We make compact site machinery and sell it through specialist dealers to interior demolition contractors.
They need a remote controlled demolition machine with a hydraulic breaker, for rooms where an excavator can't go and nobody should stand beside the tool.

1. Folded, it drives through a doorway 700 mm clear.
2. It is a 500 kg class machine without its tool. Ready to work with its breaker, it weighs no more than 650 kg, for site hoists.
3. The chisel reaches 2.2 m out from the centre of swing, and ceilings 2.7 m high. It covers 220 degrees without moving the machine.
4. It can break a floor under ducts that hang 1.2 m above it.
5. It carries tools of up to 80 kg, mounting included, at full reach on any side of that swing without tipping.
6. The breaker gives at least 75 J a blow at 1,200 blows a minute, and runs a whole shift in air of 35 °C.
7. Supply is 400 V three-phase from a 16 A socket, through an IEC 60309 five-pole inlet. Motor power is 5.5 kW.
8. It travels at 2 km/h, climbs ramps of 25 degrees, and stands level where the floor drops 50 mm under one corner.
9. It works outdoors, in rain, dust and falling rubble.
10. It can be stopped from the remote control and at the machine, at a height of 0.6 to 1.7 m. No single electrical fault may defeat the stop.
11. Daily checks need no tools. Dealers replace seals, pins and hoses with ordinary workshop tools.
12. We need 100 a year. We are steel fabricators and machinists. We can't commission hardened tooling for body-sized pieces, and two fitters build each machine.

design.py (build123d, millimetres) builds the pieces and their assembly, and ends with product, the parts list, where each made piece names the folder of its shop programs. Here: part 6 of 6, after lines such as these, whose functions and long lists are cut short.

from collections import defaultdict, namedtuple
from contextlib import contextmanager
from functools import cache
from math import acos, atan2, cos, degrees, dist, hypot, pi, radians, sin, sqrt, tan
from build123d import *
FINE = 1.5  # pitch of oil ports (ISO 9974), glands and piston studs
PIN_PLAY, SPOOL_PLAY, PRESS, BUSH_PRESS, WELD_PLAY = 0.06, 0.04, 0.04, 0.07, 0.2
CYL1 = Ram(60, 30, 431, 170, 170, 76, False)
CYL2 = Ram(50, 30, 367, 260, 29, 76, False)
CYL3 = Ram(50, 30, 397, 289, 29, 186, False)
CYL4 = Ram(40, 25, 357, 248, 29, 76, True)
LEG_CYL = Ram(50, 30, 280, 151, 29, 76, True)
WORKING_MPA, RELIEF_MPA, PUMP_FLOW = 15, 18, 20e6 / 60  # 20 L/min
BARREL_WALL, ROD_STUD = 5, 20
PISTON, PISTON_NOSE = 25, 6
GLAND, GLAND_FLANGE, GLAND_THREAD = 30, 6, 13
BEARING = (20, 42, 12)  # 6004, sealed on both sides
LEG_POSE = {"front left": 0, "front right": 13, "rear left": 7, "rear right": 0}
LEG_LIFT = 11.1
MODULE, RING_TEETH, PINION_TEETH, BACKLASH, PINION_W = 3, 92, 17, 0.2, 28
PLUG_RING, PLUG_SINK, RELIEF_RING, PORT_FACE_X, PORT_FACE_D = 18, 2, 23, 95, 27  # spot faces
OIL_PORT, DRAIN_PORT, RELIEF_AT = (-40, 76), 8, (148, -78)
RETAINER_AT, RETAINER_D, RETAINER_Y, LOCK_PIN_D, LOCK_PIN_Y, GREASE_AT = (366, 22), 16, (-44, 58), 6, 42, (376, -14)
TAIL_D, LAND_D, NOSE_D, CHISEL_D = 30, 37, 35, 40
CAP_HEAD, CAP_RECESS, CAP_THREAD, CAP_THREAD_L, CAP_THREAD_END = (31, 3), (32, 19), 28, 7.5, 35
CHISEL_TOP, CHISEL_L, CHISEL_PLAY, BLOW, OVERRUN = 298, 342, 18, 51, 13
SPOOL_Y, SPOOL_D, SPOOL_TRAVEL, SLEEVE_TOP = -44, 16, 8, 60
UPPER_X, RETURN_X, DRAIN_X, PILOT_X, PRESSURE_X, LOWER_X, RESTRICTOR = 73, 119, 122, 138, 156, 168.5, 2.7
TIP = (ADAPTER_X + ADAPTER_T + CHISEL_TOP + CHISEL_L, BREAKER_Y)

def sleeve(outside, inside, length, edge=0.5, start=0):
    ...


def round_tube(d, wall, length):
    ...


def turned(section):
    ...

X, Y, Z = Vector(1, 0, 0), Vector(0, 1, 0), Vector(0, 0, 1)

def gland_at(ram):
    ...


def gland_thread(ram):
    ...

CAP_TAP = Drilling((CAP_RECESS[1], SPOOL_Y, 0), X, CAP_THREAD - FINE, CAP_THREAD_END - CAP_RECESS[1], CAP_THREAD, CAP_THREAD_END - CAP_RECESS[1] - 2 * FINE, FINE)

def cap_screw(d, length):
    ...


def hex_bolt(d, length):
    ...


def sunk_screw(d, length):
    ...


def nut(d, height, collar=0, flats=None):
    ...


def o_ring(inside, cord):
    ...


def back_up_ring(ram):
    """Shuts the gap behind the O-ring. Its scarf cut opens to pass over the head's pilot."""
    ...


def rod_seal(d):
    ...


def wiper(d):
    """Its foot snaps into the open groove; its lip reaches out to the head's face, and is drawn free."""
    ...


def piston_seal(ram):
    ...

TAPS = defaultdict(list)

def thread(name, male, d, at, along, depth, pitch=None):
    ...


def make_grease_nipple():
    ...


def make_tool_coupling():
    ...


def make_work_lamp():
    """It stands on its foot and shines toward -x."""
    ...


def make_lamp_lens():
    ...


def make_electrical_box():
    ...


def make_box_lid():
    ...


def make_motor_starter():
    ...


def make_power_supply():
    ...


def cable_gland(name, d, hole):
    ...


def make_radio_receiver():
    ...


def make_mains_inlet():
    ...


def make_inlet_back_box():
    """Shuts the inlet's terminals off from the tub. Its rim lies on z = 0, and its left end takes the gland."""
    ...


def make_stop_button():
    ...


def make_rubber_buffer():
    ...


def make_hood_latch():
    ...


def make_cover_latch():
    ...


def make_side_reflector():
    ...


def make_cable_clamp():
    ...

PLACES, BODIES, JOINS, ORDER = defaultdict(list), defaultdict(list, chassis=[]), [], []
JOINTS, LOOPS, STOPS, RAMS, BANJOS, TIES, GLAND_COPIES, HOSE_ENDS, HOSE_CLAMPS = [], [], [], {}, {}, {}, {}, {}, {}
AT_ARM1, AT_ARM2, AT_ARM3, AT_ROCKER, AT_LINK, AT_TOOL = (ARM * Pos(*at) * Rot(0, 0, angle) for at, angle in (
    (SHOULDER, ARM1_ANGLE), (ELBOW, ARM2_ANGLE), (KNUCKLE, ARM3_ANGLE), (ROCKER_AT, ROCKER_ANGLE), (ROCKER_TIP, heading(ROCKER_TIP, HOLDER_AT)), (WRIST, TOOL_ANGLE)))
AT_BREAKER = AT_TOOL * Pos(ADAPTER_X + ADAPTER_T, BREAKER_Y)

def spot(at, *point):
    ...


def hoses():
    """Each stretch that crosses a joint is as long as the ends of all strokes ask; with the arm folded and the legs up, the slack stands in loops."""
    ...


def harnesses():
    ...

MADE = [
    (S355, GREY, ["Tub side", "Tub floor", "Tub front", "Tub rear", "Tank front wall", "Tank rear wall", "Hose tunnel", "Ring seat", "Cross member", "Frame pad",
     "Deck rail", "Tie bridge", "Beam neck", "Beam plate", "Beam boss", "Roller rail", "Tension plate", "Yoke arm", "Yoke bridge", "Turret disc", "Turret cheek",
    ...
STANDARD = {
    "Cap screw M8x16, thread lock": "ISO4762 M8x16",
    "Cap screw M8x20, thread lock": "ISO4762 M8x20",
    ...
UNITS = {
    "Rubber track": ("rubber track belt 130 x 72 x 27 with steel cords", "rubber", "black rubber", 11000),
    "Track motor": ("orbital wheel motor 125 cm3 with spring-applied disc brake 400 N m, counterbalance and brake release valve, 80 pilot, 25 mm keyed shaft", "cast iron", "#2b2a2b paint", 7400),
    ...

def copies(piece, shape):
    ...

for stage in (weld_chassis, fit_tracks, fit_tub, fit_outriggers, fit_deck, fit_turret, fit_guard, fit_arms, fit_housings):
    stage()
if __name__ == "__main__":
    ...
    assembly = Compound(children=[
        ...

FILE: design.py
        *copies("Lock pin", turned(sleeve(LOCK_PIN_D + PRESS, 3.6, 90, 0.4))),  # Lock pin
        *copies("Weld nut", nut(8, 6.5, flats=14)),  # Weld nut
        *copies("Tail seal", rod_seal(TAIL_D)),  # Tail seal
        *copies("Nose seal", rod_seal(NOSE_D)),  # Nose seal
        *copies("Tool coupling", make_tool_coupling()),  # Tool coupling
        *copies("Bulkhead nut", nut(20, 7, flats=27)),  # Bulkhead nut
        *copies("Grease nipple", make_grease_nipple()),  # Grease nipple
        *copies("Rod seal", rod_seal(CYL2.rod)),  # Rod seal
        *copies("Wiper", wiper(CYL2.rod)),  # Wiper
        *copies("Small rod seal", rod_seal(CYL4.rod)),  # Small rod seal
        *copies("Small wiper", wiper(CYL4.rod)),  # Small wiper
        *copies("Piston seal", piston_seal(CYL2)),  # Piston seal
        *copies("Large piston seal", piston_seal(CYL1)),  # Large piston seal
        *copies("Small piston seal", piston_seal(CYL4)),  # Small piston seal
        *copies("Back-up ring", back_up_ring(CYL2)),  # Back-up ring
        *copies("Large back-up ring", back_up_ring(CYL1)),  # Large back-up ring
        *copies("Small back-up ring", back_up_ring(CYL4)),  # Small back-up ring
        *copies("Work lamp", make_work_lamp()),  # Work lamp
        *copies("Lamp lens", make_lamp_lens()),  # Lamp lens
        *copies("Electrical box", make_electrical_box()),  # Electrical box
        *copies("Box lid", make_box_lid()),  # Box lid
        *copies("Motor starter", make_motor_starter()),  # Motor starter
        *copies("Power supply", make_power_supply()),  # Power supply
        *copies("Mains gland", cable_gland("Mains gland", 20, 10.8)),  # Mains gland
        *copies("Motor gland", cable_gland("Motor gland", 20, 8.2)),  # Motor gland
        *copies("Bus gland", cable_gland("Bus gland", 16, 6.4)),  # Bus gland
        *copies("Cable gland", cable_gland("Cable gland", 12, 4.6)),  # Cable gland
        *copies("Control gland", cable_gland("Control gland", 12, 5.3)),  # Control gland
        *copies("Earth lock washer", round_tube(11, 2.3, 1)),  # Earth lock washer
        *copies("Radio receiver", make_radio_receiver()),  # Radio receiver
        *copies("Mains inlet", make_mains_inlet()),  # Mains inlet
        *copies("Inlet back box", make_inlet_back_box()),  # Inlet back box
        *copies("Stop button", make_stop_button()),  # Stop button
        *copies("Stop button nut", nut(22, 6, flats=28)),  # Stop button nut
        *copies("Rubber buffer", make_rubber_buffer()),  # Rubber buffer
        *copies("Hood latch", make_hood_latch()),  # Hood latch
        *copies("Cover latch", make_cover_latch()),  # Cover latch
        *copies("Side reflector", make_side_reflector()),  # Side reflector
        *copies("Cable clamp", make_cable_clamp()),  # Cable clamp
        *copies("Cap screw M8x16, thread lock", cap_screw(8, 16)),  # Cap screw M8x16, thread lock
        *copies("Cap screw M8x20, thread lock", cap_screw(8, 20)),  # Cap screw M8x20, thread lock
        *copies("Cap screw M8x30, thread lock", cap_screw(8, 30)),  # Cap screw M8x30, thread lock
        *copies("Cover screw 12.9, thread lock", cap_screw(8, 30)),  # Cover screw 12.9, thread lock
        *copies("Cap screw M8x40, thread lock", cap_screw(8, 40)),  # Cap screw M8x40, thread lock
        *copies("Cap screw M12x25, thread lock", cap_screw(12, 25)),  # Cap screw M12x25, thread lock
        *copies("Cap screw M10x25, thread lock", cap_screw(10, 25)),  # Cap screw M10x25, thread lock
        *copies("Cap screw M16x45, thread lock", cap_screw(16, 45)),  # Cap screw M16x45, thread lock
        *copies("Cap screw M6x16", cap_screw(6, 16)),  # Cap screw M6x16
        *copies("Cap screw M6x10, thread lock", cap_screw(6, 10)),  # Cap screw M6x10, thread lock
        *copies("Cap screw M6x25", cap_screw(6, 25)),  # Cap screw M6x25
        *copies("Cap screw M6x35", cap_screw(6, 35)),  # Cap screw M6x35
        *copies("Cap screw M6x35, thread lock", cap_screw(6, 35)),  # Cap screw M6x35, thread lock
        *copies("Cap screw M4x10", cap_screw(4, 10)),  # Cap screw M4x10
        *copies("Cap screw M3x6", cap_screw(3, 6)),  # Cap screw M3x6
        *copies("Flag bolt, thread lock", hex_bolt(8, 14)),  # Flag bolt, thread lock
        *copies("Blanking bolt, thread lock", hex_bolt(8, 8)),  # Blanking bolt, thread lock
        *copies("Large washer", round_tube(24, 7.8, 2)),  # Large washer
        *copies("Bolt M8x16, thread lock", hex_bolt(8, 16)),  # Bolt M8x16, thread lock
        *copies("Bolt M8x16, nylon patch", hex_bolt(8, 16)),  # Bolt M8x16, nylon patch
        *copies("Axle bolt, thread lock", hex_bolt(8, 25)),  # Axle bolt, thread lock
        *copies("Bolt M12x40", hex_bolt(12, 40)),  # Bolt M12x40
        *copies("Bolt M12x50", hex_bolt(12, 50)),  # Bolt M12x50
        *copies("Countersunk screw M8x25, thread lock", sunk_screw(8, 25)),  # Countersunk screw M8x25, thread lock
        *copies("Countersunk screw M8x20, thread lock", sunk_screw(8, 20)),  # Countersunk screw M8x20, thread lock
        *copies("Lock nut M12", nut(12, 10.8, 3.6)),  # Lock nut M12
        *copies("Lock nut M6", nut(6, 5.2, 1.8)),  # Lock nut M6
        *copies("Nut M16", nut(16, 14.8)),  # Nut M16
        *copies("Earth screw", cap_screw(6, 10)),  # Earth screw
        *copies("Tension stud", turned(sleeve(16, 0, 130, start=-130))),  # Tension stud
        *copies("Cap ring", o_ring(19, 3)),  # Cap ring
        *copies("Bearing inner ring", round_tube(27, 3.5, BEARING[2])),  # Bearing inner ring
        *copies("Bearing outer ring", round_tube(BEARING[1], 7.4, BEARING[2])),  # Bearing outer ring
        *copies("Small head ring", o_ring(35, 3)),  # Small head ring
        *copies("Head ring", o_ring(45, 3)),  # Head ring
        *copies("Large head ring", o_ring(55, 3)),  # Large head ring
    ])

    thread("Bulkhead nut", False, 20, (0, 0, 0), Z, 7, FINE)
    thread("Weld nut", False, 8, (0, 0, 0), Z, 6.5)
    thread("Stop button nut", False, 22, (0, 0, 0), Z, 6, FINE)
    thread("Breaker body", False, CAP_THREAD, CAP_TAP.at, X, CAP_TAP.tap_depth, FINE)
    thread("Spool cap", True, CAP_THREAD, (0, 0, CAP_RECESS[1] + 3), Z, CAP_THREAD_L, FINE)
    for size, ram in (("First", CYL1), ("Second", CYL2), ("Third", CYL3), ("Tilt", CYL4), ("Leg", LEG_CYL)):
        thread(f"{size} cylinder barrel", False, gland_thread(ram), (0, 0, gland_at(ram) + GLAND - GLAND_FLANGE), -Z, GLAND_THREAD, FINE)
        thread(f"{size} cylinder rod", True, ROD_STUD, (0, 0, 1 - PISTON), Z, PISTON - 5, FINE)
    for piston_name, head_name, ram in (("Piston", "Cylinder head", CYL2), ("Large piston", "Large cylinder head", CYL1), ("Small piston", "Small cylinder head", CYL4)):
        thread(piston_name, False, ROD_STUD, (0, 0, 0), Z, PISTON, FINE)
        thread(head_name, True, gland_thread(ram), (0, 0, GLAND - GLAND_FLANGE - GLAND_THREAD), Z, GLAND_THREAD - 3, FINE)

    pieces = {name: {"folder": name.lower().replace(" ", "_"), "material": material, "finish": finish} for material, finish, names in MADE for name in names}
    pieces |= {name: {"bought": size} for name, size in STANDARD.items()}
    pieces["Cover screw 12.9, thread lock"]["finish"] = "blackened steel"
    pieces |= {name: dict(zip(("bought", "material", "finish", "grams"), unit)) for name, unit in UNITS.items()}
    for name in ("Back-up ring", "Large back-up ring", "Small back-up ring"):
        pieces[name]["flexible"] = True
    for name, threads in TAPS.items():
        pieces[name]["threads"] = threads

    def depth(joint):
        return 0 if joint["on"] == "chassis" else 1 + depth(next(j for j in JOINTS if j["moves"] == joint["on"]))

    def drive(joint, by, rated, peak, speed):
        """A cylinder is held by its load-holding checks, a hydraulic motor by its spring-applied brake."""
        return {"joint": joint, "by": by, "rated": rated, "peak": peak, "speed": speed, "brake": True}

    def pose(slew, *strokes):
        return {"slew": slew} | {name + " stroke": mm for name, mm in zip(("cylinder 1", "cylinder 2", "cylinder 3", "tilt cylinder"), strokes)}

    limits = {joint["name"]: joint.get("range") for joint in JOINTS}
    product = {
        "name": "Remote controlled demolition robot with hydraulic breaker",
        "yearly": 100,
        "pieces": pieces,
        "bodies": BODIES,
        "joins": JOINS,
        "joints": sorted(JOINTS, key=depth),
        "stops": STOPS,
        "loops": LOOPS,
        "couples": [{"follows": "slew pinion", "drive": "slew", "ratio": -RING_TEETH / PINION_TEETH, "between": ["Slew pinion-1", "Slew gear ring-1"]},
                    *[{"follows": f"{side} idler", "drive": f"{side} track", "between": [f"Idler-{k}", f"Sprocket-{k}"], "belt": f"Rubber track-{k}"} for k, side in ((1, "left"), (2, "right"))]],
        # rated at the working pressure, peak at the relief valve's, speed at the pump's whole flow (the tracks share it; the slew's spool passes 2.5 L/min)
        "drives": [drive("slew", ["Slew motor-1", "Slew motor shaft-1"], 830, 1000, 35),
                   *[drive(name + " stroke", by, round(WORKING_MPA * area), round(RELIEF_MPA * area), round(PUMP_FLOW / area))
                     for name, (ram, by) in RAMS.items() for area in [pi * ram.bore ** 2 / 4]],
                   *[drive(f"{side} track", [f"Track motor-{k}", f"Track motor shaft-{k}"], 250, 300, 450) for k, side in ((1, "left"), (2, "right"))],
                   {"joint": "pump motor", "by": ["Electric motor-1", "Motor rotor-1"], "rated": 36, "peak": 90, "speed": 8700}],
        "tools": [{"on": "Chisel-1", "at": spot(AT_TOOL, *TIP), "payload_kg": 30}],
        # 400 V 3~, 12 A: inlet, Mains cable, starter; its contactor feeds the motor (11 A) by the Motor cable, one fused phase the 24 V supply.
        # The inlet's earth goes to the starter's PE terminals, from there to motor and deck, and from the deck to the tub: one wire in each terminal.
        # The plug of the trailing cable is the supply's disconnect.
        # +24V, 5.9 A: supply to J1, and on the board through four fuses to
        #   STOP_FEED, 0.06 A: the coils of K1 and K2. Stop button (J2) and receiver (J6) each break K1's plus and K2's minus, so a short between the channels blows the fuse
        #   +24V_SAFE, 2.7 A, through K1 and K2: contactor coil (Q1, J3), and behind a diode +24V_VALVES for the CAN drivers of both valve banks (J4, J5);
        #     without it the pump stops, the spools centre, check valves hold the cylinders, and spring brakes the three motors
        #   +24V_AUX, 3 A: two lamps (Q2, J10) and the cooler's fan (Q3, J7)
        #   +24V_LOGIC, 0.15 A: radio receiver (J6), and 5 V for the controller and the oil temperature sensor (J8).
        # The operator steers by eye: there are no encoders, and no interlock keeps the curled chisel off the deck.
        "cables": hoses(),
        "harnesses": harnesses(),
        "order": ORDER,
        "show": [{"move": pose(0, 0, 39, 57, 0) | {"left track": 180, "right track": 180}, "seconds": 1},
                 {"move": {f"{name} leg cylinder stroke": round(limits[f"{name} leg cylinder stroke"][1] - LEG_LIFT, 1) for name in LEG_POSE}, "seconds": 1.4},
                 {"move": pose(-35, 56, 118, 164, -146), "seconds": 1.6},
                 {"move": pose(20, 108, 97, 79, -46), "seconds": 1.6},
                 *[{"move": move, "seconds": 0.15} for _ in range(3)
                   for move in ({"blow": 4 - BLOW, "chisel": -CHISEL_PLAY, "spool": -SPOOL_TRAVEL}, {"blow": 8 - OVERRUN, "chisel": 8 - CHISEL_PLAY, "spool": 0})],
                 {"move": pose(0, 28, 69, 79, -46) | {"blow": 0, "chisel": 0}, "seconds": 1.2}],
        "digs": ["Chisel-1"],
        "spec": {"grams": 555000, "volts": 400, "watts": 5500, "use": "outdoor",  # 500 kg and a breaker of 55 kg
                 "loads": [{"in": "First cylinder barrel-1", "bar": 10 * RELIEF_MPA}],
                 "flows": [{"of": "hydraulic oil", "bar": 10 * RELIEF_MPA, "bore": 3, "in": spot(BANJOS["cylinder 1"][1], 0, 0, -4),
                            "out": spot(PLACES["Large pipe elbow"][0], 0, 0, -2)},
                           {"of": "hydraulic oil", "bar": 10 * WORKING_MPA, "in": spot(AT_BREAKER, PORT_FACE_X, *OIL_PORT), "out": spot(AT_BREAKER, UPPER_X, 19),
                            "open": {"spool": -SPOOL_TRAVEL}, "shut": {"spool": 0}}]},
    }
